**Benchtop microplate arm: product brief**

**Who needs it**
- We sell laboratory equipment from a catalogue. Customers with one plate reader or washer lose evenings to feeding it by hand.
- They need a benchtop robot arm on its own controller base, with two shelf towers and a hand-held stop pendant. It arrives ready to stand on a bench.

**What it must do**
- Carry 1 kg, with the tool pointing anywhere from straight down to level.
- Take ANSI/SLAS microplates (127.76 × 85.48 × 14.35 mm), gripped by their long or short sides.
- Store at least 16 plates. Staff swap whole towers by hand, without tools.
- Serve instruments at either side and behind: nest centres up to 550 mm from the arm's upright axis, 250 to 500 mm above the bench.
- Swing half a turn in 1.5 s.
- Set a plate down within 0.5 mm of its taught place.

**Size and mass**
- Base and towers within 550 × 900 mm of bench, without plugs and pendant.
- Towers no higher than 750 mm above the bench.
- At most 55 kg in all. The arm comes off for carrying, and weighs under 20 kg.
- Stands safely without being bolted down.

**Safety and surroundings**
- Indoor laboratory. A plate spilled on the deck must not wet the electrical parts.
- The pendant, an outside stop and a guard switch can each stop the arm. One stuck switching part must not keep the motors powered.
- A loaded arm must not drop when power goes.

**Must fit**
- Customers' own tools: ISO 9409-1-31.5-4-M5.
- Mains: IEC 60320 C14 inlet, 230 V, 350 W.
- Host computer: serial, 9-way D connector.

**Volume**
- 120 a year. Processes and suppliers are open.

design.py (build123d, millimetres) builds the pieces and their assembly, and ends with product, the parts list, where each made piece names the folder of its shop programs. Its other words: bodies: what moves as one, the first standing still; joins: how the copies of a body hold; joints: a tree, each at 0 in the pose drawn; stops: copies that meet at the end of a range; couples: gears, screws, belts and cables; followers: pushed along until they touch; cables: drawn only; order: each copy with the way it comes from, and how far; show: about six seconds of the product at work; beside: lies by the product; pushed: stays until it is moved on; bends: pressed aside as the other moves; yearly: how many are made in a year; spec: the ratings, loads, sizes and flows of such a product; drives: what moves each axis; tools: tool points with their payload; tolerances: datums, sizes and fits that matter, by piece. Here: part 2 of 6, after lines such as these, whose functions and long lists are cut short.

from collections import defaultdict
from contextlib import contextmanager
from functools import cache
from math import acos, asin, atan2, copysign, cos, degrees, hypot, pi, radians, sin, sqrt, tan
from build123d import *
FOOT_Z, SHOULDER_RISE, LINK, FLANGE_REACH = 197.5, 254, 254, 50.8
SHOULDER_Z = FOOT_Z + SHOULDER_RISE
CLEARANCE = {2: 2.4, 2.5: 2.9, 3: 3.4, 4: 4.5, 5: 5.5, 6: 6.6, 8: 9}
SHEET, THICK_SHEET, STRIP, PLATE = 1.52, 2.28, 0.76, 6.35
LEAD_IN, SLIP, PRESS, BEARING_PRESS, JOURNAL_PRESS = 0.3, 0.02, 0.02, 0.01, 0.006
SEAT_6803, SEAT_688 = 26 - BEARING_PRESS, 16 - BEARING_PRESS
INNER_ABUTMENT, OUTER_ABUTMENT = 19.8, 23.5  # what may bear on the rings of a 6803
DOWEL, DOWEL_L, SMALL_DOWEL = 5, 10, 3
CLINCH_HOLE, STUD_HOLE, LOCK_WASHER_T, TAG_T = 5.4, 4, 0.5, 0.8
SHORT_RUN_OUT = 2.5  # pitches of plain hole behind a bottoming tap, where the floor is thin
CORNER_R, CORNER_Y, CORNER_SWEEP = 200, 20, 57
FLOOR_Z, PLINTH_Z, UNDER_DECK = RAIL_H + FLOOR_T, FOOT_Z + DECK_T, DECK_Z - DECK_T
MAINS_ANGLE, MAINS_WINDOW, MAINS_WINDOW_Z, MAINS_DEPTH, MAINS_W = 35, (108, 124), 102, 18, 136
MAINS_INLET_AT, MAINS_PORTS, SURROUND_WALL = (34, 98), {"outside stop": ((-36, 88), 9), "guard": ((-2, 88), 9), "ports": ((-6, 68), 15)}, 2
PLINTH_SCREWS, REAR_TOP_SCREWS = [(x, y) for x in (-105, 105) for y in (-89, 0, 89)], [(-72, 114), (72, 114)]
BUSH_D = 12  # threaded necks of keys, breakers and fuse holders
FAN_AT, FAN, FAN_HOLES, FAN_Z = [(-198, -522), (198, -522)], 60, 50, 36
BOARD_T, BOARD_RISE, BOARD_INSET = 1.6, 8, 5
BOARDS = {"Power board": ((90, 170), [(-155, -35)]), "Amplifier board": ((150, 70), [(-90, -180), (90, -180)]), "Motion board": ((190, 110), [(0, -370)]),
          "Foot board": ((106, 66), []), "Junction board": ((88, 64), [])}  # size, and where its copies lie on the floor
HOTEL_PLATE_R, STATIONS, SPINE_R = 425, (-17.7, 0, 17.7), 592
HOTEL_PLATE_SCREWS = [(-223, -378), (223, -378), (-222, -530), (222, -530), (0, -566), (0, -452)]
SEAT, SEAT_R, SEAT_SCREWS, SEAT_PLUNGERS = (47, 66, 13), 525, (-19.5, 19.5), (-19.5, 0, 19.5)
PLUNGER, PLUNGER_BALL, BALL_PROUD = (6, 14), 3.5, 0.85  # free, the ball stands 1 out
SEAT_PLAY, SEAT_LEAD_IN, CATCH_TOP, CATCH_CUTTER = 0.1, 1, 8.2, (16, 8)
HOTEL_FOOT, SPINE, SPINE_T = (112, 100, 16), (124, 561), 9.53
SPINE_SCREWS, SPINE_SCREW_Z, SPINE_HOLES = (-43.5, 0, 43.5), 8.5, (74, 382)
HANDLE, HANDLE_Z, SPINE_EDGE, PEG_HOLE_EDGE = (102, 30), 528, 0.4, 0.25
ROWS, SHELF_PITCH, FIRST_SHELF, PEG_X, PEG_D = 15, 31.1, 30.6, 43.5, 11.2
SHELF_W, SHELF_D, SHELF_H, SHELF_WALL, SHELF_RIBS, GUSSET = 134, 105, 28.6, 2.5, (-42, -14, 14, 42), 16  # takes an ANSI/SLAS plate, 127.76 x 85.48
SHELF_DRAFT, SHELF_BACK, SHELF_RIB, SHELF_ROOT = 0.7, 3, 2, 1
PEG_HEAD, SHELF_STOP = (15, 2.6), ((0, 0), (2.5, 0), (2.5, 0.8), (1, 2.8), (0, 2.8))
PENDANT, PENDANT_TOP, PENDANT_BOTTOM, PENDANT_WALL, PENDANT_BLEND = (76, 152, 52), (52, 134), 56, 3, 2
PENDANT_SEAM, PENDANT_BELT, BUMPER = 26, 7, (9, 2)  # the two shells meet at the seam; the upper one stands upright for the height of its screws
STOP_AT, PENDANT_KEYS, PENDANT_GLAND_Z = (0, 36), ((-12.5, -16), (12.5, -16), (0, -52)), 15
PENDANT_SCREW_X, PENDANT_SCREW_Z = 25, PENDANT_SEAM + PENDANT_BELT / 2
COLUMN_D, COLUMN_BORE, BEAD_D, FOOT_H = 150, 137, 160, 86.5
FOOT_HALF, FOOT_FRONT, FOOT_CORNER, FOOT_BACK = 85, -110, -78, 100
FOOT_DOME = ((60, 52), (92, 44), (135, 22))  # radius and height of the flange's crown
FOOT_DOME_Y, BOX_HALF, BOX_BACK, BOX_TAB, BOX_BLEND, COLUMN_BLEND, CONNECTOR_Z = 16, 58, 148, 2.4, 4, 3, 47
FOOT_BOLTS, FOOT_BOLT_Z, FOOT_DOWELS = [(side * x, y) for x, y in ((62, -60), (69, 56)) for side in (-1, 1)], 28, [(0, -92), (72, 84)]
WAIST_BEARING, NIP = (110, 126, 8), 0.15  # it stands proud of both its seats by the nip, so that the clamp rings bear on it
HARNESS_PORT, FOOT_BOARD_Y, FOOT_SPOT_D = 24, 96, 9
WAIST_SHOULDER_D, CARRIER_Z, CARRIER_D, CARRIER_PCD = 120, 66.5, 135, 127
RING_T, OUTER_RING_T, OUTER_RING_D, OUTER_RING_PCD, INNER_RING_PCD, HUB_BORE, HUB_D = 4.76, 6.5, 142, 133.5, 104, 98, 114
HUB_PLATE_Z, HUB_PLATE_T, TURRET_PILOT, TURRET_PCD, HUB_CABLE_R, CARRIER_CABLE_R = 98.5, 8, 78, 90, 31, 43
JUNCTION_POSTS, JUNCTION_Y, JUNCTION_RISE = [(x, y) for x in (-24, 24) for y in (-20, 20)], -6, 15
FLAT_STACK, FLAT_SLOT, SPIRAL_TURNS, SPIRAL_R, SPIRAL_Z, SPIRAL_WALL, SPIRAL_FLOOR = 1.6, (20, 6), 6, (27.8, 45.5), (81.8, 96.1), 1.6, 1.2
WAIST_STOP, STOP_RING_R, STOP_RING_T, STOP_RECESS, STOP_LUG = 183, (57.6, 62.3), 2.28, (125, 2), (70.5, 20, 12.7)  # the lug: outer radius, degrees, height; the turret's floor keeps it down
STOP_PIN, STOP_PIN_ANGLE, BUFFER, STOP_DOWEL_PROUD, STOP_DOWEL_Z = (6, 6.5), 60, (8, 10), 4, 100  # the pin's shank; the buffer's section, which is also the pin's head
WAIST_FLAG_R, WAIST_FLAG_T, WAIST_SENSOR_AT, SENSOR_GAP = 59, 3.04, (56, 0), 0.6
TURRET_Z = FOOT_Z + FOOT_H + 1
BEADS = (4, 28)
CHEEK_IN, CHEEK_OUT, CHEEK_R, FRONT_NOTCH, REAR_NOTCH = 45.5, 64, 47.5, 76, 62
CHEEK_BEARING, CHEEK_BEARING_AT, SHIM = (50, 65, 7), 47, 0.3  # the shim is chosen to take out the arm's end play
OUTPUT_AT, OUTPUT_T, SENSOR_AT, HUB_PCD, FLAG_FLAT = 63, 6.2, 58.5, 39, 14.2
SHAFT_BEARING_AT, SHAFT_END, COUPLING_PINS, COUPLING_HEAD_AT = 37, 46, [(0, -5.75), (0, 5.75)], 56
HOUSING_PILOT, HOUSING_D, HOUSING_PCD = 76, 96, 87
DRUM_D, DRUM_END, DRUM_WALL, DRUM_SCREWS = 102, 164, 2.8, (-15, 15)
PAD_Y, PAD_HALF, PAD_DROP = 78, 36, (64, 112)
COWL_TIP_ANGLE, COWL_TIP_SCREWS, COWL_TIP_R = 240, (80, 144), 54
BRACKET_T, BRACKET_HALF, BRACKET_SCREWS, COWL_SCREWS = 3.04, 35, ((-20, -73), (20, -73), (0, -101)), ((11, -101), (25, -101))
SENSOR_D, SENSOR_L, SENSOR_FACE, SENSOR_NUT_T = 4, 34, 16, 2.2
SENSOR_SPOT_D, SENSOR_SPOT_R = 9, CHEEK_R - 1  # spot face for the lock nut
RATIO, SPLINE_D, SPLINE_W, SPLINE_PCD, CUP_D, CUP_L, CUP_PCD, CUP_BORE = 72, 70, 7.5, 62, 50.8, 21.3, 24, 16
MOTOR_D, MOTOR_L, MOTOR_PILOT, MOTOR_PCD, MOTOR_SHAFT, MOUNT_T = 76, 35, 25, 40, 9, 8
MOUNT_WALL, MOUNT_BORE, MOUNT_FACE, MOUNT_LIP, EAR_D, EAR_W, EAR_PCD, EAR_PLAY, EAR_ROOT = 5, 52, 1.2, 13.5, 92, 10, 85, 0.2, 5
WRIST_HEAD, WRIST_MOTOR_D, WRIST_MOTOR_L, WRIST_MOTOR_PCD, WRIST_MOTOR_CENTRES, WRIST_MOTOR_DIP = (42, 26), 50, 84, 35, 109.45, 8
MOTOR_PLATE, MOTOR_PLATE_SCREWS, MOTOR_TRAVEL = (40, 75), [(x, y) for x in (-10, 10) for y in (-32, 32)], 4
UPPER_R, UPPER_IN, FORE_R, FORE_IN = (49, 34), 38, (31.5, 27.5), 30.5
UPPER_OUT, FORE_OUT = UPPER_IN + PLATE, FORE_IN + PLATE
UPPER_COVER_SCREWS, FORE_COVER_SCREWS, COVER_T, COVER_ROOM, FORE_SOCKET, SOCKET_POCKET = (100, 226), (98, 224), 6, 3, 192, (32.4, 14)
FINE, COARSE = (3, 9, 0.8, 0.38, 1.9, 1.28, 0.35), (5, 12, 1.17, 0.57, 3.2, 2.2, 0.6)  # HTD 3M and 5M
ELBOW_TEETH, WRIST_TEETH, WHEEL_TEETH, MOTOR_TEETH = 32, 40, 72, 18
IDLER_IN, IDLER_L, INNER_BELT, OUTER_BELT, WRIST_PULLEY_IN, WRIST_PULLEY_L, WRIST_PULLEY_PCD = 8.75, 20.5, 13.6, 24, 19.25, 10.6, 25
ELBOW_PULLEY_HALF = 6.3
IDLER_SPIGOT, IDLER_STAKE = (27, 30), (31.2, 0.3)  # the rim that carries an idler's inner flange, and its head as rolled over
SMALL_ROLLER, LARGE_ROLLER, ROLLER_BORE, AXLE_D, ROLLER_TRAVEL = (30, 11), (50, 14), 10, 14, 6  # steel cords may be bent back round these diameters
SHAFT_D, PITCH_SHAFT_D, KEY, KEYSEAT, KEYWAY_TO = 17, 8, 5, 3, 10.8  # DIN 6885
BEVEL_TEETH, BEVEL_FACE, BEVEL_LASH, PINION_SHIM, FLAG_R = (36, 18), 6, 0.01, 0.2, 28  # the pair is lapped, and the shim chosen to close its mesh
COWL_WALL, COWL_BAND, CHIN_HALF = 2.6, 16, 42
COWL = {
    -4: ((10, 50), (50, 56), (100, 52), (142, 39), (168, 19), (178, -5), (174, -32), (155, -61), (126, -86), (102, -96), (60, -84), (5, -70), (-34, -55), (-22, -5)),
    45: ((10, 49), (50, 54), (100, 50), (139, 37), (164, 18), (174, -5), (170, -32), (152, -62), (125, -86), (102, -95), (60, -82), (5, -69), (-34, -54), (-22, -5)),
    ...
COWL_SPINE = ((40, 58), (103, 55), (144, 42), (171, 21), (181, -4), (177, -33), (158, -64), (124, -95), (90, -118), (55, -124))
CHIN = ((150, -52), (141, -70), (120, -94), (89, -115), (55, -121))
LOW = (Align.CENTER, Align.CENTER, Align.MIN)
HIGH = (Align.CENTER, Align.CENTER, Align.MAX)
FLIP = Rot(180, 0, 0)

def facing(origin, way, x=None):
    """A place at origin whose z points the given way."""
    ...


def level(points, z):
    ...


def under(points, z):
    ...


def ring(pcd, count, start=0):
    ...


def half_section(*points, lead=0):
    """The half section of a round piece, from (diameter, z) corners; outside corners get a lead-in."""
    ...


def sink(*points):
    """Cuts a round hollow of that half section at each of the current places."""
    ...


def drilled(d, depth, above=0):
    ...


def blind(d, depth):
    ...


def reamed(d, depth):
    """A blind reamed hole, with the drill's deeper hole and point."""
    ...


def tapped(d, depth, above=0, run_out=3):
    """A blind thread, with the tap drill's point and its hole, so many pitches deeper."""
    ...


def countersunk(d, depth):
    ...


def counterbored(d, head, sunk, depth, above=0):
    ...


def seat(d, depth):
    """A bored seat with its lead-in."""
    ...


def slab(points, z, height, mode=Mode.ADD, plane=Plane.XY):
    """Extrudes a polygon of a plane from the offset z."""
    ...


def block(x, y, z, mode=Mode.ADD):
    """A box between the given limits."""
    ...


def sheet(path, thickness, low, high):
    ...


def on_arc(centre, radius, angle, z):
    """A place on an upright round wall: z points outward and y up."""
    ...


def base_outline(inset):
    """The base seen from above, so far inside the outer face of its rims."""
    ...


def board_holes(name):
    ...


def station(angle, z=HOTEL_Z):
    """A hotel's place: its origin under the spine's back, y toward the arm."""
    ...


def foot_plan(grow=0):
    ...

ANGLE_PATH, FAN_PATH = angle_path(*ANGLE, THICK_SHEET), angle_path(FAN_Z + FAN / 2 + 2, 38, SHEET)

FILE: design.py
def make_mains_surround():
    """The walls of the recess, from the mains panel to the skin."""
    width, height = MAINS_WINDOW[0] * (1 - 2 * SHEET / CORNER_R) - 2, MAINS_WINDOW[1]
    with BuildPart() as surround:
        with BuildSketch():
            RectangleRounded(width + 2 * SURROUND_WALL, height + 2 * SURROUND_WALL, 7 + SURROUND_WALL)
            RectangleRounded(width, height, 7, mode=Mode.SUBTRACT)
        extrude(amount=MAINS_DEPTH)
        with Locations(facing((0, 0, MAINS_DEPTH - CORNER_R), (0, 1, 0))):
            Cylinder(CORNER_R - 2 * SHEET - 0.3, 2 * height, mode=Mode.INTERSECT)
    return surround.part


def make_fan_bracket():
    with BuildPart() as bracket:
        sheet(FAN_PATH, SHEET, -FAN / 2 - 1, FAN / 2 + 1)
        with Locations(facing((0, FAN_Z, 0), (1, 0, 0), (0, 0, -1))):
            drilled(FAN - 4, SHEET)
            with GridLocations(FAN_HOLES, FAN_HOLES, 2, 2):
                drilled(CLEARANCE[4], SHEET)
        with Locations(*[facing((-28, SHEET, z), (0, 1, 0)) for z in (-18, 18)]):
            drilled(CLEARANCE[4], SHEET)
    return bracket.part


def board(name, opening=0):
    with BuildPart() as laminate:
        Box(*BOARDS[name][0], BOARD_T, align=LOW)
        with Locations(*level(board_holes(name), BOARD_T)):
            drilled(3.2, BOARD_T)
        if opening:
            Hole(opening / 2)
    return laminate.part


def make_power_board():
    return board("Power board")


def make_amplifier_board():
    return board("Amplifier board")


def make_motion_board():
    return board("Motion board")


def make_foot_board():
    return board("Foot board", HARNESS_PORT)


def make_junction_board():
    return board("Junction board")


# ================================================================ hotels and pendant
SEAT_Y = SPINE_R - SEAT_R
CATCH_X = (SEAT[0] / 2 + BALL_PROUD - PLUNGER_BALL / 2) + PLUNGER_BALL / sqrt(2) + (CATCH_TOP - SEAT[2] / 2) - CATCH_CUTTER[0] / 2  # middle of the groove whose flank touches the balls


def make_hotel_plate():
    with BuildPart() as plate:
        extrude(base_outline(2 * SHEET), PLATE, dir=(0, 0, 1))
        block((-250, 250), (-sqrt(HOTEL_PLATE_R**2 - 234**2), 250), (0, PLATE), Mode.SUBTRACT)
        Cylinder(HOTEL_PLATE_R, PLATE, align=LOW, mode=Mode.SUBTRACT)
        with Locations(*level(HOTEL_PLATE_SCREWS, PLATE)):
            countersunk(4, PLATE)
        with Locations(*[station(a, PLATE) * Pos(0, SEAT_Y + y) for a in STATIONS for y in SEAT_SCREWS]):
            drilled(4, PLATE)
    return plate.part


def make_hotel_seat():
    with BuildPart() as seat_block:
        with BuildSketch():
            RectangleRounded(*SEAT[:2], 8)
        extrude(amount=SEAT[2])
        chamfer(seat_block.edges().group_by(Axis.Z)[-1], 1)
        with Locations(*level([(0, y) for y in SEAT_SCREWS], SEAT[2])):
            counterbored(4, 8, 7, SEAT[2])
        with Locations(*[facing((SEAT[0] / 2, y, SEAT[2] / 2), (1, 0, 0)) for y in SEAT_PLUNGERS]):
            tapped(PLUNGER[0], PLUNGER[1] + 0.5, run_out=SHORT_RUN_OUT)
    return seat_block.part


def make_hotel_foot():
    width, depth, height = HOTEL_FOOT
    with BuildPart() as foot:
        with BuildSketch() as plan:
            with Locations((0, SPINE_T + depth / 2)):
                Rectangle(width, depth)
            chamfer(plan.vertices().group_by(Axis.Y)[-1], 20)
        extrude(amount=height)
        with BuildSketch():  # sits over the seat, and bears on its left side
            with Locations((SEAT_PLAY / 2, SEAT_Y)):
                RectangleRounded(SEAT[0] + SEAT_PLAY, SEAT[1] + SEAT_PLAY, 8)
        extrude(amount=SEAT[2] + 0.3, mode=Mode.SUBTRACT)
        chamfer(foot.faces().sort_by(Axis.Z)[0].inner_wires()[0].edges(), SEAT_LEAD_IN)
        tip, neck = CATCH_CUTTER
        root, ends = CATCH_TOP - (tip - neck) / 2, (SEAT_Y + SEAT_PLUNGERS[0], SEAT_Y + SEAT_PLUNGERS[-1])
        slab([(CATCH_X, root), (CATCH_X + neck / 2, root), (CATCH_X + tip / 2, CATCH_TOP), (CATCH_X, CATCH_TOP)], -ends[1], ends[1] - ends[0], Mode.SUBTRACT, Plane.XZ)
        with Locations(*[(CATCH_X, y) for y in ends]):
            sink((0, root), (neck, root), (tip, CATCH_TOP), (0, CATCH_TOP))
        with Locations(*[facing((x, SPINE_T, SPINE_SCREW_Z), (0, -1, 0)) for x in SPINE_SCREWS]):
            tapped(4, 12.5)
    return foot.part


def make_hotel_spine():
    with BuildPart() as spine:
        with BuildSketch() as outline:
            Rectangle(*SPINE, align=(Align.CENTER, Align.MIN))
            chamfer(outline.vertices().group_by(Axis.Y)[-1], 6)
            with Locations((0, HANDLE_Z)):
                SlotOverall(*HANDLE, mode=Mode.SUBTRACT)
        extrude(amount=-SPINE_T)
        chamfer(spine.edges().filter_by(Axis.Z, reverse=True), SPINE_EDGE)  # hotels are carried by hand
        with Locations(*[(x, FIRST_SHELF + k * SHELF_PITCH) for x in (-PEG_X, PEG_X) for k in range(ROWS)]):
            bore, mouth = PEG_D + 0.2, PEG_D + 0.2 + 2 * PEG_HOLE_EDGE
            sink((0, 0), (mouth, 0), (bore, -PEG_HOLE_EDGE), (bore, PEG_HOLE_EDGE - SPINE_T), (mouth, -SPINE_T), (0, -SPINE_T))
        with Locations(*[(0, z) for z in SPINE_HOLES]):
            drilled(CLEARANCE[5], SPINE_T)
        with Locations(*[(x, SPINE_SCREW_Z) for x in SPINE_SCREWS]):
            counterbored(4, 7.5, 4, SPINE_T)
    return spine.part


def shelf_bays(way):
    """The rooms between a shelf's ribs above (1) or below (-1) its tray, rounded where tray, back and ribs meet."""
    inside, floor = SHELF_W / 2 - SHELF_WALL, SHELF_WALL * (way < 0)
    flanks = [-inside, *[x + side * SHELF_RIB / 2 for x in SHELF_RIBS for side in (-1, 1)], inside]
    with BuildPart() as bays:
        for left, right in zip(flanks[::2], flanks[1::2]):
            for z in (floor, SHELF_H):
                lean = z * tan(radians(SHELF_DRAFT))
                with BuildSketch(Plane.XY.offset(way * z)):
                    with Locations(((left + right) / 2, SHELF_BACK - lean)):
                        Rectangle(right - left + 2 * lean, 2 * GUSSET, align=(Align.CENTER, Align.MIN))
            loft()
        fillet([edge for edge in bays.edges() if edge.center().Y < 2 * GUSSET and abs(edge.center().Z) < SHELF_H - 1], SHELF_ROOT)
    return bays.part


def shelf(staked):
    """A cantilever tray, parted on its pegs' axis. Unstaked, the pegs are longer by the plastic of their heads."""
    half, high, wall, lean = SHELF_W / 2, SHELF_H / 2, SHELF_WALL, SHELF_H / 2 * tan(radians(SHELF_DRAFT))
    wedges = [(0, SHELF_W, SHELF_BACK, GUSSET - 0.5)] + [(x, wall, 4, GUSSET + 4) for x in (wall / 2 - half, half - wall / 2)]
    bays = {way: shelf_bays(way) for way in (1, -1)}
    with BuildSketch(Plane.XZ) as cross:  # the peg's section
        Rectangle(PEG_D, wall)
        Polygon((1.5, 0), (1.3, PEG_D / 2), (-1.3, PEG_D / 2), (-1.5, 0), (-1.3, -PEG_D / 2), (1.3, -PEG_D / 2), align=None)
        Circle(PEG_D / 2 - 0.01, mode=Mode.INTERSECT)
    head = Solid.revolve(half_section((0, 0), (PEG_HEAD[0], 0), (PEG_HEAD[0], 0.9), (0.8 * PEG_HEAD[0], 1.9), (0.45 * PEG_HEAD[0], PEG_HEAD[1]), (0, PEG_HEAD[1])), 360, Axis.Z)
    with BuildPart() as tray:
        slab([(-half, 1), (half, 1), (half, SHELF_D - 9), (half - 9, SHELF_D), (9 - half, SHELF_D), (-half, SHELF_D - 9)], -wall, wall)
        for way in (1, -1):
            for x, width, top, reach in wedges:
                with BuildSketch():
                    with Locations((x, 0)):
                        Rectangle(width, reach, align=(Align.CENTER, Align.MIN))
                with BuildSketch(Plane.XY.offset(way * high)):
                    with Locations((x, lean)):
                        Rectangle(width - 2 * lean, top - 2 * lean, align=(Align.CENTER, Align.MIN))
                loft()
            add(bays[way], mode=Mode.SUBTRACT)  # the roots' radii run out short of the plate
        for side in (-1, 1):  # stops for the plate's corners; their slopes guide it down
            slab([(side * (half - inward), z) for inward, z in SHELF_STOP], 9 - SHELF_D, 17, plane=Plane.XZ)
            slab([(SHELF_D - inward, z) for inward, z in SHELF_STOP], side * (half - 17.5) - 8.5, 17, plane=Plane.YZ)
        with Locations(*[(x, 60) for x in (-32, 0, 32)]):
            drilled(4.5, wall)
        for x in (-PEG_X, PEG_X):
            extrude(Pos(x, 1, 0) * cross.sketch, 1 + SPINE_T + (0 if staked else head.volume / cross.sketch.area), dir=(0, -1, 0))
            if staked:
                add(facing((x, -SPINE_T, 0), (0, -1, 0)) * head)
    return tray.part


def make_shelf():
    return shelf(staked=True)


def pendant_screws(inset=0):
    return [facing((side * PENDANT_SCREW_X, end * (PENDANT[1] / 2 - inset), PENDANT_SCREW_Z), (0, end, 0)) for end in (-1, 1) for side in (-1, 1)]


def make_pendant_case():
    (width, length, height), wall, shoulder = PENDANT, PENDANT_WALL, PENDANT_SEAM + PENDANT_BELT
    with BuildPart() as case:
        for inset, mode in ((0, Mode.ADD), (wall, Mode.SUBTRACT)):
            for z, (x, y), less in ((PENDANT_SEAM, (width, length), 2 * inset), (shoulder, (width, length), 2 * inset), (height - inset, PENDANT_TOP, inset)):
                with BuildSketch(Plane.XY.offset(z)):
                    Rectangle(x - less, y - less)
            loft(ruled=True, mode=mode)
            if not inset:
                fillet(case.edges().filter_by(lambda edge: edge.center().Z > shoulder + 1), PENDANT_BLEND)
        for points, d in (([STOP_AT], 22.4), (PENDANT_KEYS, BUSH_D + 0.4)):
            with Locations(*level(points, height)):
                drilled(d, wall)
        with Locations(*pendant_screws()):
            drilled(CLEARANCE[3], wall)
    return case.part


def make_pendant_tray():
    (width, length, _), wall, floor = PENDANT, PENDANT_WALL, BUMPER[1]
    section = lambda w: [(side * x, z) for side in (1, -1) for x, z in ((PENDANT_BOTTOM / 2 - w * 2 / 3, floor + w), (width / 2 - w, PENDANT_SEAM))[::side]]
    face, lug_top = length / 2 - wall - 0.2, PENDANT_SEAM + PENDANT_BELT - 0.5
    lug = ((face + 1, 12), (face - 9, 22), (face - 9, lug_top), (face, lug_top), (face, PENDANT_SEAM), (face + 1, PENDANT_SEAM))
    with BuildPart() as tray:
        slab(section(0), -length / 2, length, plane=Plane.XZ)
        slab(section(wall), wall - length / 2, length - 2 * wall, Mode.SUBTRACT, Plane.XZ)
        for end in (-1, 1):
            for side in (-1, 1):
                slab([(end * y, z) for y, z in lug], side * PENDANT_SCREW_X - 4, 8, plane=Plane.YZ)
        with Locations(*pendant_screws(length / 2 - face)):
            drilled(2.3, 9)
        with Locations(facing((0, length / 2, PENDANT_GLAND_Z), (0, 1, 0))):
            drilled(BUSH_D + 0.4, wall)
    return tray.part


# ================================================================ foot and waist
CAST_DRAFT = tan(radians(1.5))
WAIST_SEAT_Z, WAIST_TOP_Z = FOOT_H + NIP - WAIST_BEARING[2], FOOT_H + NIP
WAIST_FLAG_Z = WAIST_SEAT_Z - RING_T - WAIST_FLAG_T
WAIST_SENSOR_Z, INNER_RING_SCREWS, CUP_SCREWS = WAIST_FLAG_Z - SENSOR_GAP, ring(INNER_RING_PCD, 6, 30), ring(2 * CARRIER_CABLE_R, 3, 90)
RING_FLOAT = round(WAIST_STOP - 180 + STOP_LUG[1] / 2 + degrees(asin(DOWEL / 2 / STOP_RING_R[0])), 1)
STOP_PINS = [(side * OUTER_RING_PCD / 2 * sin(radians(STOP_PIN_ANGLE)), OUTER_RING_PCD / 2 * cos(radians(STOP_PIN_ANGLE))) for side in (1, -1)]
FOOT_BOARD = facing((0, FOOT_BOARD_Y, CONNECTOR_Z), (0, 1, 0), (-1, 0, 0))


def rounded_box(half, front, back, radius, z):
    with BuildSketch(Plane.XY.offset(z)) as outline:
        with Locations((0, (front + back) / 2)):
            RectangleRounded(2 * half, back - front, radius)
    return outline.sketch


def box_seam(gap, z):
    """The drafted back of the foot's connector box, or a plane so far behind it; z is where the foot's underside lies."""
    return Plane((0, FOOT_BACK - 0.3 + gap, z), z_dir=(0, 1, CAST_DRAFT))


def foot_outside(stock=0):
    """The foot's outer form as cast: a crowned flange, the column and the connector box, with stock on the faces that are machined."""
    top = FOOT_H + stock
    with BuildPart() as crown:
        with BuildSketch(Plane.XZ):
            with BuildLine():
                ThreePointArc(*FOOT_DOME)
                Polyline(FOOT_DOME[2], (FOOT_DOME[2][0], -10), (0, -10), (0, FOOT_DOME[0][1]), FOOT_DOME[0])
            make_face()
        revolve(axis=Axis.Z)
    with BuildPart() as box:
        loft([rounded_box(BOX_HALF + (FOOT_H - z) * CAST_DRAFT, 20, BOX_BACK, 5, z) for z in (0, FOOT_H - 2)])
        fillet(box.edges().group_by(Axis.Z)[-1], BOX_BLEND)
        split(bisect_by=box_seam(0, 0), keep=Keep.BOTTOM)
    with BuildPart() as foot:
        loft([Pos(0, 0, z) * foot_plan(-z * CAST_DRAFT) for z in (-stock, 60)])
        add(Pos(0, FOOT_DOME_Y) * crown.part, mode=Mode.INTERSECT)
        fillet(foot.faces().sort_by(Axis.Z)[-2].outer_wire().edges(), BOX_BLEND)
        revolve(half_section((0, 0), (COLUMN_D + 2 * FOOT_H * CAST_DRAFT, 0), (COLUMN_D - 2 * stock * CAST_DRAFT, top), (0, top)), Axis.Z)
        fillet(foot.edges(Select.NEW).filter_by_position(Axis.Z, 10, FOOT_H - 10), COLUMN_BLEND)
        add(box.part)
    return foot.part


def foot_hollow(stock=0, prints=0):
    """The room inside; as a core it runs on past both ends."""
    roof, bore, low, top = CARRIER_Z - stock, WAIST_SHOULDER_D - 2 * stock, -stock - prints, FOOT_H + stock + prints
    mouth = COLUMN_BORE + 2 * (CARRIER_Z + stock) * CAST_DRAFT
    with BuildPart() as room:
        revolve(half_section((0, low), *[(mouth - prints / 5, low)] * (prints > 0), (mouth, -stock), (COLUMN_BORE + 2 * stock * CAST_DRAFT, roof), (bore, roof), (bore - stock, top), (0, top)), Axis.Z)
        loft([rounded_box(44 - z * CAST_DRAFT, 30, FOOT_BACK - 8 - z * CAST_DRAFT, 5, z) for z in (-stock, CARRIER_Z - 3)])
    return room.part


def make_foot():
    outside, hollow = foot_outside(), foot_hollow()
    with BuildPart() as foot:
        add(outside)
        add(hollow, mode=Mode.SUBTRACT)
        with Locations((0, 0, FOOT_H)):
            seat(WAIST_BEARING[1], WAIST_BEARING[2] - NIP)
        with Locations(*level(ring(OUTER_RING_PCD, 6), FOOT_H)):
            tapped(3, 7.5)
        with Locations(*under(ring(CARRIER_PCD, 6, 30), CARRIER_Z)):
            tapped(4, 7.5)
        with Locations(*level(FOOT_BOLTS, FOOT_BOLT_Z)):
            counterbored(8, 15, 0, FOOT_BOLT_Z, above=40)
        with Locations(*under(FOOT_DOWELS, 0)):
            blind(6.1, 10)
        with Locations(FOOT_BOARD):
            drilled(HARNESS_PORT, 10, above=5)
            with Locations(*board_holes("Foot board")):
                drilled(FOOT_SPOT_D, 0, above=5)
                tapped(3, 5.5)
    return foot.part


def make_connector_cover():
    wall, front, height = 2.5, FOOT_BACK - 5, FOOT_Z + FOOT_H - 2 - PLINTH_Z

    def plan(w):
        with BuildSketch() as outline:
            with BuildLine():
                ThreePointArc((w - BOX_HALF, BOX_BACK - 9 - w), (0, BOX_BACK + 3 - w), (BOX_HALF - w, BOX_BACK - 9 - w))
                Polyline((BOX_HALF - w, BOX_BACK - 9 - w), (BOX_HALF - w, front), (w - BOX_HALF, front), (w - BOX_HALF, BOX_BACK - 9 - w))
            make_face()
            fillet(outline.vertices().group_by(Axis.Y)[-1], 6 - w)
        return outline.sketch

    with BuildPart() as cover:
        extrude(plan(0), height, dir=(0, 0, 1))
        fillet(cover.edges().group_by(Axis.Z)[-1].filter_by(lambda e: e.center().Y > FOOT_BACK), BOX_BLEND)
        extrude(plan(wall), height - wall, dir=(0, 0, 1), mode=Mode.SUBTRACT)
        split(bisect_by=box_seam(0.8, FOOT_Z - PLINTH_Z))
        for x, y in REAR_TOP_SCREWS:
            block((copysign(BOX_HALF - 1, x), x + copysign(6, x)), (y - 6, y + 6), (0, BOX_TAB))
        with Locations(*level(REAR_TOP_SCREWS, BOX_TAB)):
            drilled(CLEARANCE[4], BOX_TAB)
    return cover.part


EAR_SCREWS = ring(EAR_PCD, 4, 45)
MOUNT_SECTION = ((EAR_D + EAR_PLAY, MOUNT_LIP), (EAR_D + EAR_PLAY, MOUNT_WALL), (MOUNT_BORE, MOUNT_WALL), (MOUNT_BORE, 0), (SPLINE_D + SLIP, 0))  # lip, wall and the circular spline's seat


def eared(d, tips):
    """A disc with four ears, which reach out to the diameter tips."""
    with BuildSketch() as outline:
        Circle(d / 2)
        for turn in (-45, 45):
            Rectangle(2 * tips, EAR_W, rotation=turn)
        fillet(outline.vertices().filter_by(lambda v: abs(hypot(v.X, v.Y) - d / 2) < 0.01 and min(abs(v.X), abs(v.Y)) > 1), EAR_ROOT)
        Circle(tips / 2, mode=Mode.INTERSECT)
    return outline.sketch


def make_motor_flange():
    """Screwed to a motor on the bench. Its spigot centres it in the bore that the wave generator passes, and its ears are screwed down from outside."""
    spigot, ears = MOUNT_BORE - 2 * SLIP, eared(MOTOR_D, EAR_D + 2)
    with BuildPart() as flange:
        revolve(half_section((MOTOR_PILOT + SLIP, MOUNT_FACE), (spigot, MOUNT_FACE), (spigot, MOUNT_WALL), (EAR_D, MOUNT_WALL), (EAR_D, MOUNT_T), (MOTOR_PILOT + SLIP, MOUNT_T), lead=LEAD_IN), Axis.Z)
        extrude(ears, MOUNT_T, dir=(0, 0, 1), mode=Mode.INTERSECT)
        with Locations(*under(ring(MOTOR_PCD, 4, 45), MOUNT_FACE)):
            countersunk(4, MOUNT_T - MOUNT_FACE)
        with Locations(*level(EAR_SCREWS, MOUNT_T)):
            drilled(CLEARANCE[3], MOUNT_T - MOUNT_WALL)
    return flange.part


def flat_slot(y, z, depth):
    """A way for the flat cables, cut down from z."""
    with BuildSketch(Plane.XY.offset(z)) as slot:
        with Locations((0, y)):
            SlotOverall(*FLAT_SLOT)
    extrude(slot.sketch, depth, dir=(0, 0, -1), mode=Mode.SUBTRACT)


CARRIER_FLANGE = HUB_PLATE_Z - CUP_L - SPLINE_W - CARRIER_Z
CARRIER_BACK, CARRIER_LAND = CARRIER_FLANGE + 4, -0.5  # the faces for its screws' heads, and for the harness cup

def make_waist_carrier():
    """Carries the waist's circular spline on z = 0, and the motor's flange on the other face."""
    flange, back, land = CARRIER_FLANGE, CARRIER_BACK, CARRIER_LAND
    with BuildPart() as carrier:
        revolve(half_section(*MOUNT_SECTION, (SPLINE_D + SLIP, -2.5), (75, -2.5), (75, land), (98, land), (98, flange - 2), (WAIST_SHOULDER_D - 0.1, flange - 2),
                             (WAIST_SHOULDER_D - 0.1, flange), (CARRIER_D, flange), (CARRIER_D, back), (98, back), (98, MOUNT_LIP), lead=LEAD_IN), Axis.Z)
        for points, d, top, floor in ((ring(SPLINE_PCD, 12), 3, MOUNT_WALL, 0), (EAR_SCREWS, 3, MOUNT_WALL, land), (CUP_SCREWS, CLEARANCE[3], MOUNT_WALL, land),
                                      (ring(CARRIER_PCD, 6, 30), CLEARANCE[4], back, flange), ([WAIST_SENSOR_AT], SENSOR_D, back, flange - 2)):
            with Locations(*level(points, top)):
                drilled(d, top - floor)
        flat_slot(-CARRIER_CABLE_R, MOUNT_LIP, MOUNT_LIP - land)
    return carrier.part


def make_waist_hub():
    """Runs in the waist bearing, and joins the flexspline, whose boss it centres, to the turret."""
    top, floor, end = HUB_PLATE_Z + HUB_PLATE_T, HUB_PLATE_Z - 1.2, WAIST_SEAT_Z + NIP
    with BuildPart() as hub:
        revolve(half_section((HUB_BORE, end), (WAIST_BEARING[0], end), (WAIST_BEARING[0], WAIST_TOP_Z), (HUB_D, WAIST_TOP_Z), (HUB_D, top), (TURRET_PILOT - 2 * SLIP, top),
                             (TURRET_PILOT - 2 * SLIP, top + 3), (0, top + 3), (0, HUB_PLATE_Z), (32 + SLIP, HUB_PLATE_Z), (32 + SLIP, floor), (HUB_BORE, floor), lead=LEAD_IN), Axis.Z)
        with Locations(*under(INNER_RING_SCREWS, end)):
            tapped(3, 7.5)
        for points, d in ((ring(CUP_PCD, 8) + JUNCTION_POSTS, 3), (ring(TURRET_PCD, 6, 30), 4)):
            with Locations(*level(points, top + 3)):
                drilled(d, top + 3 - floor)
        flat_slot(HUB_CABLE_R, top + 3, top + 3 - floor)
        with Locations(facing((0, -HUB_D / 2, STOP_DOWEL_Z), (0, -1, 0))):
            reamed(DOWEL - PRESS, DOWEL_L - STOP_DOWEL_PROUD)
    return hub.part


def make_harness_cup():
    """Stands on the carrier, covers the circular spline, and bounds the harness from below and outside."""
    foot, shelf, inside = CARRIER_Z + CARRIER_FLANGE - CARRIER_LAND, SPIRAL_Z[0] - SPIRAL_FLOOR, 2 * SPIRAL_R[1]
    outside, mouth, top = inside + 2 * SPIRAL_WALL, 2 * SPIRAL_R[0] + 1.6, SPIRAL_Z[1] - 0.3
    with BuildPart() as cup:
        revolve(half_section((78, foot), (outside, foot), (outside, top), (inside, top), (inside, SPIRAL_Z[0]), (mouth, SPIRAL_Z[0]), (mouth, shelf), (78, shelf)), Axis.Z)
        block((-FLAT_SLOT[0] / 2, FLAT_SLOT[0] / 2), (CARRIER_CABLE_R - 3, outside), (foot, SPIRAL_Z[0]), Mode.SUBTRACT)
        with Locations(*under([(x, -y) for x, y in CUP_SCREWS], foot)):
            drilled(2.3, 9)
    return cup.part


def make_harness_drum():
    """Turns with the hub, and keeps the harness off the flexspline."""
    outside, roof = 2 * SPIRAL_R[0], SPIRAL_Z[1] + SPIRAL_FLOOR
    bore, low = outside - 2 * SPIRAL_WALL, SPIRAL_Z[0] + 0.4
    with BuildPart() as drum:
        revolve(half_section((bore, low), (outside, low), (outside, SPIRAL_Z[1]), (HUB_BORE - 0.4, SPIRAL_Z[1]), (HUB_BORE - 0.4, roof), (bore, roof)), Axis.Z)
        flat_slot(HUB_CABLE_R, roof, SPIRAL_FLOOR)
    return drum.part


def make_stop_ring():
    """Lies loose in the recess of the outer clamp ring, and guides the lug."""
    return sleeve(2 * STOP_RING_R[0], 2 * STOP_RING_R[1], STOP_RING_T)


def sector(inside, outside, start, angle, low, high):
    revolve(Rot(0, 0, start) * half_section((2 * inside, low), (2 * outside, low), (2 * outside, high), (2 * inside, high)), Axis.Z, angle)


def make_stop_lug():
    """Silver-brazed on the stop ring, at the rear; the hub's dowel meets its inner part, and a buffer its outer part."""
    outside, angle, height = STOP_LUG
    with BuildPart() as lug:
        sector(STOP_RING_R[0], outside, 90 - angle / 2, angle, 0, height)
    return lug.part


def make_stop_pin():
    (shank, length), (head, height) = STOP_PIN, BUFFER
    with BuildPart() as stop_pin:
        revolve(half_section((0, -length), (shank + PRESS, -length), (shank + PRESS, 0), (head, 0), (head, height), (0, height), lead=LEAD_IN), Axis.Z)
    return stop_pin.part


def make_stop_buffer():
    """Its hollow end is glued to the stop pin, which stands on x."""
    (width, height), middle = BUFFER, OUTER_RING_PCD / 2
    root = degrees(asin(width / 4 / middle))
    with BuildPart() as buffer:
        sector(middle - width / 2, middle + width / 2, root, STOP_PIN_ANGLE - RING_FLOAT - STOP_LUG[1] / 2 - root, -height / 2, height / 2)
        with Locations((middle, 0)):
            Cylinder(width / 2 + SLIP, height, mode=Mode.SUBTRACT)
    return buffer.part


def make_waist_flag():
    """Covers the home sensor for half a turn, so the sensor tells on which side of home the waist stands."""
    with BuildPart() as flag:
        revolve(half_section((HUB_BORE - 2, 0), (2 * WAIST_FLAG_R, 0), (2 * WAIST_FLAG_R, WAIST_FLAG_T), (HUB_BORE - 2, WAIST_FLAG_T)), Axis.Z, 180)
        with Locations(*under(INNER_RING_SCREWS[:3], 0)):
            countersunk(3, WAIST_FLAG_T)
    return flag.part


def make_outer_clamp_ring():
    """Clamps the waist bearing's outer ring, and carries the stop; its screws lie flush under the buffers."""
    (recess, depth), top = STOP_RECESS, OUTER_RING_T
    with BuildPart() as clamp:
        revolve(half_section((WAIST_SHOULDER_D, 0), (OUTER_RING_D, 0), (OUTER_RING_D, top), (recess, top), (recess, top - depth), (WAIST_SHOULDER_D, top - depth), lead=LEAD_IN), Axis.Z)
        with Locations(*level(ring(OUTER_RING_PCD, 6), top)):
            countersunk(3, top)
        with Locations(*level(STOP_PINS, top)):
            drilled(STOP_PIN[0], top)
    return clamp.part


def make_inner_clamp_ring():
    with BuildPart() as clamp:
        revolve(half_section((HUB_BORE - 1, 0), (HUB_D, 0), (HUB_D, RING_T), (HUB_BORE - 1, RING_T)), Axis.Z)
        with Locations(*level(ring(INNER_RING_PCD, 6), RING_T)):
            drilled(CLEARANCE[3], RING_T)
    return clamp.part


# ================================================================ turret and shoulder; the turret's origin is on the shoulder axis
SKIRT = TURRET_Z - SHOULDER_Z
TURRET_FLOOR = FOOT_Z + HUB_PLATE_Z + HUB_PLATE_T - SHOULDER_Z
TURRET_FLOOR_T, SKIRT_BORE = 8, 143
CHEEK_SCREWS = ring(HOUSING_PCD, 6, 30)


def cheek_plane(side, at):
    """Square to the shoulder axis, x forward on the left side; side 1 is the left one."""
    return Plane((-side * at, 0, 0), x_dir=(0, -side, 0), z_dir=(-side, 0, 0))


def turret_outside(stock=0):
    """The turret's outer form as cast, with the gap between the cheeks still filled."""
    radius = COLUMN_D / 2
    with BuildSketch(Plane.XZ) as column:
        Polygon((0, SKIRT - stock), (radius, SKIRT - stock), (radius, -62), (CHEEK_OUT - 1, -48), (0, -48), align=None)
        with Locations(*[(BEAD_D / 2 - 3.5, SKIRT + z) for z in BEADS]):
            Circle(3.5)
        with Locations(*[(radius, SKIRT + z) for z in BEADS]):
            Rectangle(3, 7)

    def cheek(at):
        r = CHEEK_R + (CHEEK_OUT - abs(at)) * CAST_DRAFT
        with BuildSketch(Plane.YZ.offset(at)) as outline:
            Circle(r)
        return outline.sketch

    with BuildPart() as turret:
        revolve(column.sketch, Axis.Z)
        revolve(half_section((0, -60), (2 * CHEEK_OUT + 16, -60), (2 * CHEEK_OUT - 2, -20), (0, -20)), Axis.Z)
        for side in (-1, 1):
            loft([cheek(0), cheek(side * (CHEEK_OUT + stock))])
            pads = []
            for x in (0, side * PAD_HALF):
                shrink = abs(x) * CAST_DRAFT
                with BuildSketch(Plane.YZ.offset(x), mode=Mode.PRIVATE) as pad:
                    Polygon((50, -PAD_DROP[0] - shrink), (PAD_Y + stock * (1 - shrink / 2), -PAD_DROP[0] - shrink), (PAD_Y + stock * (1 - shrink / 2), shrink - PAD_DROP[1]), (50, shrink - PAD_DROP[1]), align=None)
                pads.append(pad.sketch)
            loft(pads)
            block((side * (CHEEK_OUT + stock), side * 90), (-80, 80), (-53, 60), Mode.SUBTRACT)
    return turret.part


def turret_hollow(stock=0):
    """The room inside the column and between the cheeks."""
    gap, floor_top = CHEEK_IN + 0.7, TURRET_FLOOR + TURRET_FLOOR_T + stock
    with BuildPart() as room:
        revolve(half_section((0, SKIRT - 30), (SKIRT_BORE - 2 * stock, SKIRT - 30), (SKIRT_BORE - 2 * stock, TURRET_FLOOR - stock),
                             (TURRET_PILOT - 2 * stock, TURRET_FLOOR - stock), (TURRET_PILOT - 2 * stock, floor_top), (102, floor_top), (102, TURRET_FLOOR + TURRET_FLOOR_T - 1), (COLUMN_BORE - 7, TURRET_FLOOR + TURRET_FLOOR_T - 1),
                             (COLUMN_BORE - 1, TURRET_FLOOR + TURRET_FLOOR_T + 2), (COLUMN_BORE - 1, -68), (2 * gap + 8, -48), (0, -48)), Axis.Z)
        with BuildSketch(Plane.XZ) as front:
            with Locations((0, -FRONT_NOTCH)):
                RectangleRounded(2 * gap, 170, 18, align=(Align.CENTER, Align.MIN))
        extrude(amount=100)
        with BuildSketch(Plane.XZ):
            with Locations((0, -REAR_NOTCH)):
                RectangleRounded(2 * gap, 170 - FRONT_NOTCH + REAR_NOTCH, 8, align=(Align.CENTER, Align.MIN))
        extrude(amount=-100)
    return room.part


def make_turret():
    outside, hollow = turret_outside(), turret_hollow()
    with BuildPart() as turret:
        add(outside)
        add(hollow, mode=Mode.SUBTRACT)
        for side in (-1, 1):
            with Locations(Location(cheek_plane(side, CHEEK_OUT))):
                drilled(80, 1.15)  # gland of the O-ring
                drilled(HOUSING_PILOT + SLIP, 3.2)
                with Locations((0, 0, -3.2)):
                    seat(CHEEK_BEARING[1] - BEARING_PRESS, CHEEK_OUT - CHEEK_BEARING_AT - 3.2 - 1)
                drilled(CHEEK_BEARING[1] - 4, 25)
                with Locations(*CHEEK_SCREWS):
                    tapped(4, 9.5)
            with Locations(facing((side * SENSOR_AT, CHEEK_R + 1, 0), (0, 1, 0))):
                drilled(SENSOR_SPOT_D, CHEEK_R + 1 - SENSOR_SPOT_R)
                drilled(SENSOR_D, 18)
        with Locations(*under(ring(TURRET_PCD, 6, 30), TURRET_FLOOR)):
            drilled(CLEARANCE[4], TURRET_FLOOR_T)
        with Locations(*[facing((x, PAD_Y, z), (0, 1, 0)) for x, z in BRACKET_SCREWS]):
            drilled(5, 16)
    return turret.part


CHEEK_SEAT = CHEEK_BEARING_AT + 1
HOUSING_DEPTH = OUTPUT_AT + CUP_L + SPLINE_W - CHEEK_OUT


def drum_screw_places(d, z):
    return [on_arc((0, 0), d / 2, angle, z) for angle in DRUM_SCREWS]


def make_drive_housing():
    """Holds a shoulder drive's circular spline on z = 0, and the motor's flange on four ribs behind; its own flange is bolted to a cheek."""
    mouth, ribs = -HOUSING_DEPTH, eared(78, HOUSING_D + 2)
    with BuildPart() as housing:
        revolve(half_section(*MOUNT_SECTION, (SPLINE_D + SLIP, -4), (71.5, -4), (71.5, mouth - 3), (HOUSING_PILOT - SLIP, mouth - 3), (HOUSING_PILOT - SLIP, mouth),
                             (HOUSING_D, mouth), (HOUSING_D, MOUNT_LIP), lead=LEAD_IN), Axis.Z)
        with BuildSketch(Plane.XY.offset(mouth + 6)):
            Circle(HOUSING_D)
            add(ribs, mode=Mode.SUBTRACT)
        extrude(amount=MOUNT_LIP - mouth, mode=Mode.SUBTRACT)
        with Locations(*level(ring(SPLINE_PCD, 12), MOUNT_WALL)):
            drilled(3, MOUNT_WALL)
        with Locations(*level(EAR_SCREWS, MOUNT_WALL)):
            tapped(3, 6.5)
        with Locations(*level(CHEEK_SCREWS, mouth + 6)):
            drilled(CLEARANCE[4], 6)
        with Locations(*drum_screw_places(HOUSING_D, mouth + 3)):
            tapped(3, 6.5)
    return housing.part


def make_drum():
    """Covers a drive. Its z is the distance from the arm's middle plane, x points to the rear and y down."""
    start, bore = CHEEK_IN + 0.3, DRUM_D - 2 * DRUM_WALL
    with BuildPart() as drum:
        revolve(half_section((bore + 2, start), (DRUM_D, start), (DRUM_D, DRUM_END - 3), (DRUM_D - 6, DRUM_END), (0, DRUM_END), (0, DRUM_END - 2.4), (bore - 3, DRUM_END - 2.4), (bore, DRUM_END - 4), (bore, CHEEK_OUT), (bore + 2, CHEEK_OUT - 1)), Axis.Z)
        block((-60, 60), (17, 60), (start, CHEEK_OUT + 0.5), Mode.SUBTRACT)  # the cheek's neck
        block((40, 60), (-5, 5), (start, 128), Mode.SUBTRACT)  # way of the leads, under the cowl
        with Locations(*drum_screw_places(DRUM_D, CHEEK_OUT + 3)):
            drilled(CLEARANCE[3], 4)
        with Locations(*[on_arc((0, 0), DRUM_D / 2, -COWL_TIP_ANGLE, z) * Pos(0, 0, -1) for z in COWL_TIP_SCREWS]):  # bosses for the cowl's tip
            Cylinder(4, 7, align=HIGH)
            drilled(2.3, 7, above=1)
    return drum.part


def make_left_drum():
    return make_drum()


def make_right_drum():
    return mirror(make_drum(), Plane.XZ)


def flag_flat(low, high):
    """A flat on a boss of 31. It faces the home sensor at the low end of its joint's range and nowhere else, so the sensor tells which way to seek its edge."""
    block((-20, -FLAG_FLAT), (-8, 8), (low, high), Mode.SUBTRACT)


SHAFT_BEARING_OUT, HUB_DOWEL, HUB_RECESS = SHAFT_BEARING_AT + 5, (HUB_PCD / 2, 0), 5


def shoulder_hub(driven):
    """Bolted and dowelled to an upper arm plate, and a push fit in a cheek's bearing; z is the distance from the middle plane. The right one takes the flexspline."""
    flange, journal, spigot = CHEEK_SEAT + CHEEK_BEARING[2], CHEEK_BEARING[0], SEAT_6803 - SLIP
    shoulder = flange + SHIM * (not driven)
    inner = [(OUTER_ABUTMENT, SHAFT_BEARING_OUT + HUB_RECESS), (0, SHAFT_BEARING_OUT + HUB_RECESS), (0, OUTPUT_AT + 3), (CUP_BORE - SLIP, OUTPUT_AT + 3), (CUP_BORE - SLIP, OUTPUT_AT), (31, OUTPUT_AT), (31, flange + 1.2)] if driven else [(OUTER_ABUTMENT, flange + 1.2)]
    with BuildPart() as hub:
        revolve(half_section((OUTER_ABUTMENT, SHAFT_BEARING_OUT), *inner, (journal + 4, flange + 1.2), (journal + 4, shoulder), (journal, shoulder), (journal, UPPER_OUT),
                             (spigot, UPPER_OUT), (spigot, SHAFT_BEARING_OUT), lead=LEAD_IN), Axis.Z)
        with Locations(*level(ring(HUB_PCD, 4, 45), flange + 1.2)):
            counterbored(4, 7.5, flange + 1.2 - UPPER_OUT - 6, 13)
        with Locations((*HUB_DOWEL, flange + 1.2)):
            drilled(DOWEL - PRESS, 13)
        if driven:
            with Locations(*level(ring(CUP_PCD, 8, 22.5), OUTPUT_AT)):
                tapped(3, 7.5)
            flag_flat(flange + 1.2, OUTPUT_AT)
    return hub.part


def make_right_hub():
    return shoulder_hub(driven=True)


def make_left_hub():
    return shoulder_hub(driven=False)


def keyseat(start, end):
    """A keyseat on the +x side of a shaft of SHAFT_D."""
    with BuildSketch(Plane.YZ.offset(SHAFT_D / 2 - KEYSEAT)) as slot:
        with Locations((0, (start + end) / 2)):
            SlotOverall(end - start, KEY, rotation=90)
    extrude(slot.sketch, KEYSEAT + 1, dir=(1, 0, 0), mode=Mode.SUBTRACT)


def keyway(low, high):
    block((0, KEYWAY_TO), (-KEY / 2, KEY / 2), (low, high), Mode.SUBTRACT)


PULLEY_KEYSEAT = (-IDLER_IN - 2.5, IDLER_IN + 2.5)


def make_shoulder_shaft():
    """Takes the elbow's drive from the coupling to the middle pulley; the wrist wheels idle on it."""
    end = 0.2 - SHAFT_BEARING_OUT
    with BuildPart() as shaft:
        revolve(half_section((0, end), (SHAFT_D, end), (SHAFT_D, SHAFT_END), (0, SHAFT_END), lead=LEAD_IN), Axis.Z)
        with Locations(*under([(0, 0)], end)):
            tapped(4, 9.5)
        with Locations((0, 0, SHAFT_END)):
            tapped(6, 12)
        with Locations(*level(COUPLING_PINS, SHAFT_END)):
            reamed(SMALL_DOWEL + SLIP, 6)
        keyseat(*PULLEY_KEYSEAT)
    return shaft.part


def make_elbow_coupling():
    """Joins the left flexspline to the shoulder shaft: a socket centres it, two dowels pressed into it drive, and one screw draws it home."""
    with BuildPart() as coupling:
        revolve(half_section((SHAFT_D + SLIP, SHAFT_BEARING_OUT), (INNER_ABUTMENT, SHAFT_BEARING_OUT), (INNER_ABUTMENT, OUTPUT_AT - OUTPUT_T), (31, OUTPUT_AT - OUTPUT_T), (31, OUTPUT_AT), (CUP_BORE - SLIP, OUTPUT_AT),
                             (CUP_BORE - SLIP, OUTPUT_AT + 3), (0, OUTPUT_AT + 3), (0, SHAFT_END), (SHAFT_D + SLIP, SHAFT_END), lead=LEAD_IN), Axis.Z)
        with Locations((0, 0, COUPLING_HEAD_AT)):
            counterbored(6, 11, 0, COUPLING_HEAD_AT - SHAFT_END, above=11)
        with Locations(*under(COUPLING_PINS, SHAFT_END)):
            reamed(SMALL_DOWEL - PRESS, 5.5)
        with Locations(*level(ring(CUP_PCD, 8, 22.5), OUTPUT_AT)):
            drilled(3, OUTPUT_T)
        flag_flat(OUTPUT_AT - OUTPUT_T, OUTPUT_AT)
    return coupling.part


ELBOW_KEYSEATS = ((-FORE_OUT - 2.5, 2.5 - FORE_IN), PULLEY_KEYSEAT, (FORE_IN - 2.5, FORE_OUT + 2.5))


def make_elbow_shaft():
    end = UPPER_OUT - 0.2
    with BuildPart() as shaft:
        revolve(half_section((0, -end), (SHAFT_D, -end), (SHAFT_D, end), (0, end), lead=LEAD_IN), Axis.Z)
        with Locations(Pos(0, 0, end), Pos(0, 0, -end) * FLIP):
            tapped(4, 9.5)
        for ends in ELBOW_KEYSEATS:
            keyseat(*ends)
    return shaft.part


def make_end_washer():
    with BuildPart() as washer:
        revolve(half_section((0, 0), (INNER_ABUTMENT, 0), (INNER_ABUTMENT, 2.8), (0, 2.8), lead=LEAD_IN), Axis.Z)
        with Locations((0, 0, 2.8)):
            countersunk(4, 2.8)
    return washer.part


def sleeve(bore, outside, length):
    with BuildPart() as spacer:
        revolve(half_section((bore, 0), (outside, 0), (outside, length), (bore, length)), Axis.Z)
    return spacer.part


IDLER_OUT, IDLER_STEP = IDLER_IN + IDLER_L, (INNER_BELT + OUTER_BELT) / 2 - IDLER_IN
ON_SHAFT, ROLLER_HALF = (17.07, INNER_ABUTMENT), LARGE_ROLLER[1] / 2 + 0.5  # bored by a 43/64 inch drill
SLEEVES = {"Idler sleeve": (*ON_SHAFT, IDLER_L - 10), "Shoulder sleeve": (*ON_SHAFT, SHAFT_BEARING_AT - IDLER_OUT), "Inner elbow sleeve": (*ON_SHAFT, FORE_IN - IDLER_OUT),
           "Outer elbow sleeve": (*ON_SHAFT, UPPER_OUT - 5 - FORE_OUT), "Wrist sleeve": (8.1, 10.5, 2), "Roller sleeve": (ROLLER_BORE + 0.1, AXLE_D, UPPER_IN - ROLLER_HALF)}


def make_idler_sleeve():
    return sleeve(*SLEEVES["Idler sleeve"])


def make_shoulder_sleeve():
    return sleeve(*SLEEVES["Shoulder sleeve"])


def make_inner_elbow_sleeve():
    return sleeve(*SLEEVES["Inner elbow sleeve"])


def make_outer_elbow_sleeve():
    return sleeve(*SLEEVES["Outer elbow sleeve"])


def make_wrist_sleeve():
    return sleeve(*SLEEVES["Wrist sleeve"])


def make_roller_sleeve():
    return sleeve(*SLEEVES["Roller sleeve"])


def pitch_radius(belt, teeth):
    return belt[0] * teeth / (2 * pi)


def toothed(belt, teeth):
    """The outline of a pulley for round-tooth belts; the lips of its grooves are rounded, so that the teeth roll in and out."""
    outside, (groove, depth, lip) = pitch_radius(belt, teeth) - belt[3], belt[4:]
    with BuildSketch() as outline:
        Circle(outside)
        with PolarLocations(outside - depth + groove / 2, teeth):
            Circle(groove / 2, mode=Mode.SUBTRACT)
        fillet(outline.vertices().filter_by(lambda v: abs(hypot(v.X, v.Y) - outside) < 0.01), lip)
    return outline.sketch


def make_elbow_pulley():
    with BuildPart() as pulley:
        extrude(toothed(COARSE, ELBOW_TEETH), ELBOW_PULLEY_HALF, both=True)
        with Locations((0, 0, -ELBOW_PULLEY_HALF)):
            Cylinder(pitch_radius(COARSE, ELBOW_TEETH) + 1.5, 1, align=HIGH)
        Cylinder(IDLER_SPIGOT[0] / 2 - 1, 2 * IDLER_IN - 1)
        Cylinder(INNER_ABUTMENT / 2, 2 * IDLER_IN)
        with Locations((0, 0, IDLER_IN)):
            seat(SHAFT_D + SLIP, 2 * IDLER_IN)
        keyway(-IDLER_IN, IDLER_IN)
    return pulley.part


def idler(outer_teeth, staked=True):
    """Two toothed faces on one pair of 6803 bearings; z from its inner end. Unstaked, the rim there is longer by the metal of its head."""
    step, (bore, spigot), (head, high) = IDLER_STEP, IDLER_SPIGOT, IDLER_STAKE
    end = -STRIP - high * (1 if staked else (head**2 - bore**2) / (spigot**2 - bore**2))
    rim = [(spigot, -STRIP), (head, -STRIP), (head, end)] if staked else [(spigot, end)]
    with BuildPart() as pulley:
        extrude(toothed(FINE, WRIST_TEETH), step - 0.5)
        extrude(Pos(0, 0, step + 0.5) * toothed(FINE, outer_teeth), IDLER_L - step - 0.5)
        with Locations((0, 0, step)):
            Cylinder(pitch_radius(FINE, outer_teeth) + 1.5, 1)
        with Locations(Pos(0, 0, IDLER_L), Location() * FLIP):
            seat(SEAT_6803, 5)
            drilled(OUTER_ABUTMENT, IDLER_L)
        revolve(half_section((bore, end), (bore, 0), (spigot, 0), *rim), Axis.Z)
        if outer_teeth > WRIST_TEETH:  # thread of the home flag
            with Locations((-FLAG_R, 0, IDLER_L)):
                tapped(3, 6.5)
    return pulley.part


def make_elbow_idler():
    return idler(WRIST_TEETH)


def make_shoulder_wheel():
    return idler(WHEEL_TEETH)


def make_belt_flange():
    """Guides the inner edge of an upper arm's belt."""
    return sleeve(IDLER_SPIGOT[1] + 0.1, 2 * (pitch_radius(FINE, WRIST_TEETH) + 1.5), STRIP)


def make_wrist_pulley():
    with BuildPart() as pulley:
        extrude(toothed(FINE, WRIST_TEETH), WRIST_PULLEY_L - 1)
        with Locations((0, 0, WRIST_PULLEY_L)):
            Cylinder(pitch_radius(FINE, WRIST_TEETH) + 1.5, 1, align=HIGH)
            seat(SEAT_688, WRIST_PULLEY_L)
            with Locations(*ring(WRIST_PULLEY_PCD, 3)):
                countersunk(3, WRIST_PULLEY_L)
    return pulley.part


WRIST_MOTOR_AT = (WRIST_MOTOR_CENTRES * cos(radians(WRIST_MOTOR_DIP)), -WRIST_MOTOR_CENTRES * sin(radians(WRIST_MOTOR_DIP)))
BRACKET_LEG = WRIST_MOTOR_AT[0] + 27 - PAD_Y - 2 * BRACKET_T
BRACKET_PATH = ((-BRACKET_HALF, PAD_Y + 2 * BRACKET_T + BRACKET_LEG), -90, BRACKET_LEG, (2 * BRACKET_T, 90), 2 * BRACKET_HALF - 4 * BRACKET_T, (2 * BRACKET_T, 90), BRACKET_LEG)


def make_motor_bracket():
    """A U on the turret's back; each arm takes a wrist motor's plate on four clinched nuts."""
    (y, z), knee = WRIST_MOTOR_AT, -86
    with BuildPart() as bracket:
        sheet(BRACKET_PATH, BRACKET_T, -110, z + 40)
        slab([(PAD_Y, -110), (PAD_Y + BRACKET_T, -110), (PAD_Y + BRACKET_T, knee), (y - 6, knee), (y + 27, z - 30), (y + 27, z + 28), (y + 19, z + 38), (y - 12, z + 40), (PAD_Y + 7, z + 20), (PAD_Y + 7, -56), (PAD_Y, -56)],
             -50, 100, Mode.INTERSECT, Plane.YZ)
        for side in (-1, 1):
            block((side * (BRACKET_HALF - 2 * BRACKET_T), side * 50), (0, 200), (-120, knee), Mode.SUBTRACT)
        with BuildSketch(Plane.YZ):
            with Locations(Location((y, z), -WRIST_MOTOR_DIP)):
                SlotCenterToCenter(MOTOR_TRAVEL, 24)
                with Locations(*MOTOR_PLATE_SCREWS):
                    Circle(CLINCH_HOLE / 2)
        extrude(amount=50, both=True, mode=Mode.SUBTRACT)
        for points, d in ((BRACKET_SCREWS, CLEARANCE[5]), ([(side * x, h) for x, h in COWL_SCREWS for side in (-1, 1)], 3)):
            with Locations(*[facing((x, PAD_Y + BRACKET_T, h), (0, 1, 0)) for x, h in points]):
                drilled(d, BRACKET_T)
    return bracket.part


def make_motor_plate():
    """Carries a wrist motor, and slides on its slots to tension the belt; its screws are reached from outside, beside the motor."""
    with BuildPart() as plate:
        with BuildSketch():
            RectangleRounded(*MOTOR_PLATE, 6)
            Circle(11.1, mode=Mode.SUBTRACT)
            with Locations(*MOTOR_PLATE_SCREWS):
                SlotCenterToCenter(MOTOR_TRAVEL, CLEARANCE[4], mode=Mode.SUBTRACT)
        extrude(amount=BRACKET_T)
        with Locations(*under(ring(WRIST_MOTOR_PCD, 4, 45), 0)):
            countersunk(3, BRACKET_T)
    return plate.part


@cache
def cowl():
    """The right half of the cowl: a wing that wraps under the drum, the raised spine and the chin; z is across, x behind the shoulder axis."""

    def outline(points, z, inset):
        ring_of = [Vector(*p) for p in points]
        ways = [(b - a).normalized() for a, b in zip(ring_of[-1:] + ring_of[:-1], ring_of[1:] + ring_of[:1])]
        return Wire([Edge.make_spline([Vector(p.X + inset * w.Y, p.Y - inset * w.X, z) for p, w in zip(ring_of, ways)], periodic=True, parameters=[k for k in range(len(points) + 1)])])

    def keel(points, inset):
        with BuildSketch() as side:
            with BuildLine():
                moved = [Vector(*p) + (Vector(*b) - Vector(*a)).normalized().cross(Vector(0, 0, inset)) for a, p, b in zip(points[:1] + points[:-1], points, points[1:] + points[-1:])]
                Spline(*moved)
                Polyline(moved[-1], (30, moved[0].Y), moved[0])
            make_face()
        return side.sketch

    end = max(COWL)
    with BuildPart() as half:
        add(Solid.make_loft([outline(points, z, 0) for z, points in COWL.items()]))
        fillet(half.edges().group_by(Axis.Z)[-1], 8)
        extrude(keel(COWL_SPINE, 0), COWL_BAND, dir=(0, 0, 1))
        extrude(keel(CHIN, 0), CHIN_HALF, dir=(0, 0, 1))
        outside = half.part
        room = Solid.make_loft([outline(points, min(z, end - COWL_WALL) - (z < 0), COWL_WALL * (1 + max(z, 0) / 500)) for z, points in COWL.items()])
        add(room.fillet(5.5, room.edges().group_by(Axis.Z)[-1]), mode=Mode.SUBTRACT)
        extrude(Pos(0, 0, -1) * keel(CHIN, COWL_WALL), CHIN_HALF + 1 - COWL_WALL, dir=(0, 0, 1), mode=Mode.SUBTRACT)
        start = PAD_Y + BRACKET_T
        add(outside & Solid.make_box(60, 13, 42, Plane((start, COWL_SCREWS[0][1] - 6.5, 6))) & Solid.make_box(200, 200, CHIN_HALF - 7, Plane((0, -200, 0))))  # takes the screws
        with Locations(*[facing((start + 3.2, h, z), (1, 0, 0)) for z, h in COWL_SCREWS]):
            counterbored(3, 7, 0, 3.2, above=60)
        block((-100, 250), (-150, 100), (-10, 0.15), Mode.SUBTRACT)
        tips = [on_arc((0, 0), COWL_TIP_R, COWL_TIP_ANGLE, z) for z in COWL_TIP_SCREWS]
        for tip in tips:
            add(outside & (tip * Pos(0, 0, -4) * Solid.make_cylinder(7, 20)))
        Cylinder(DRUM_D / 2 + 0.7, 400, mode=Mode.SUBTRACT)
        with Locations(*tips):  # the tip is screwed to the drum, on a pad
            with Locations((0, 0, DRUM_D / 2 - COWL_TIP_R)):
                Cylinder(3, 2, align=LOW)
            counterbored(3, 6.4, 0, 4, above=15)
        slab([(-60, 40), (15, 40), (36, end + 2), (-60, end + 2)], -10, -60, Mode.SUBTRACT, Plane.XZ)  # blunts the edge along the drum
        with Locations(facing((0, 0, 0), (0, 1, 0))):
            Cylinder(COLUMN_D / 2 + 1, 300, mode=Mode.SUBTRACT)
        block((-100, -20), (-100, 0), (-1, COLUMN_D / 2 - 5), Mode.SUBTRACT)  # blunts the tip beside the column
        block((-100, PAD_Y + 1), (-60, 100), (-1, UPPER_OUT + COVER_T + 1.5), Mode.SUBTRACT)  # the upper arm swings here
        block((-100, start), (-PAD_DROP[1] - 1, 0), (-1, PAD_HALF + 1.5), Mode.SUBTRACT)
    return half.part


def make_right_cowl():
    return cowl()


def make_left_cowl():
    return mirror(cowl(), Plane.XY)


# ================================================================ links: x along the link, z along its axes
def link_outline(radii, inset=0):
    a, b = (r - inset for r in radii)
    lean = asin((a - b) / LINK)
    start, end = (a * sin(lean), a * cos(lean)), (LINK + b * sin(lean), b * cos(lean))
    with BuildSketch() as outline:
        with BuildLine():
            Line(start, end)
            ThreePointArc(end, (LINK + b, 0), (end[0], -end[1]))
            Line((end[0], -end[1]), (start[0], -start[1]))
            ThreePointArc((start[0], -start[1]), (-a, 0), start)
        make_face()
    return outline.sketch


def link_edge(radii, way):
    """The place on a link's upper (1) or lower (-1) edge next to its first axis: z points out of the edge, x along it."""
    lean = asin((radii[0] - radii[1]) / LINK)
    out = Vector(sin(lean), way * cos(lean))
    return facing(out * radii[0], out, (cos(lean), -way * sin(lean), 0))


def edge_places(radii, way, stations, z, above=0):
    return [Pos(0, 0, z) * link_edge(radii, way) * Pos(s, 0, above) for s in stations]
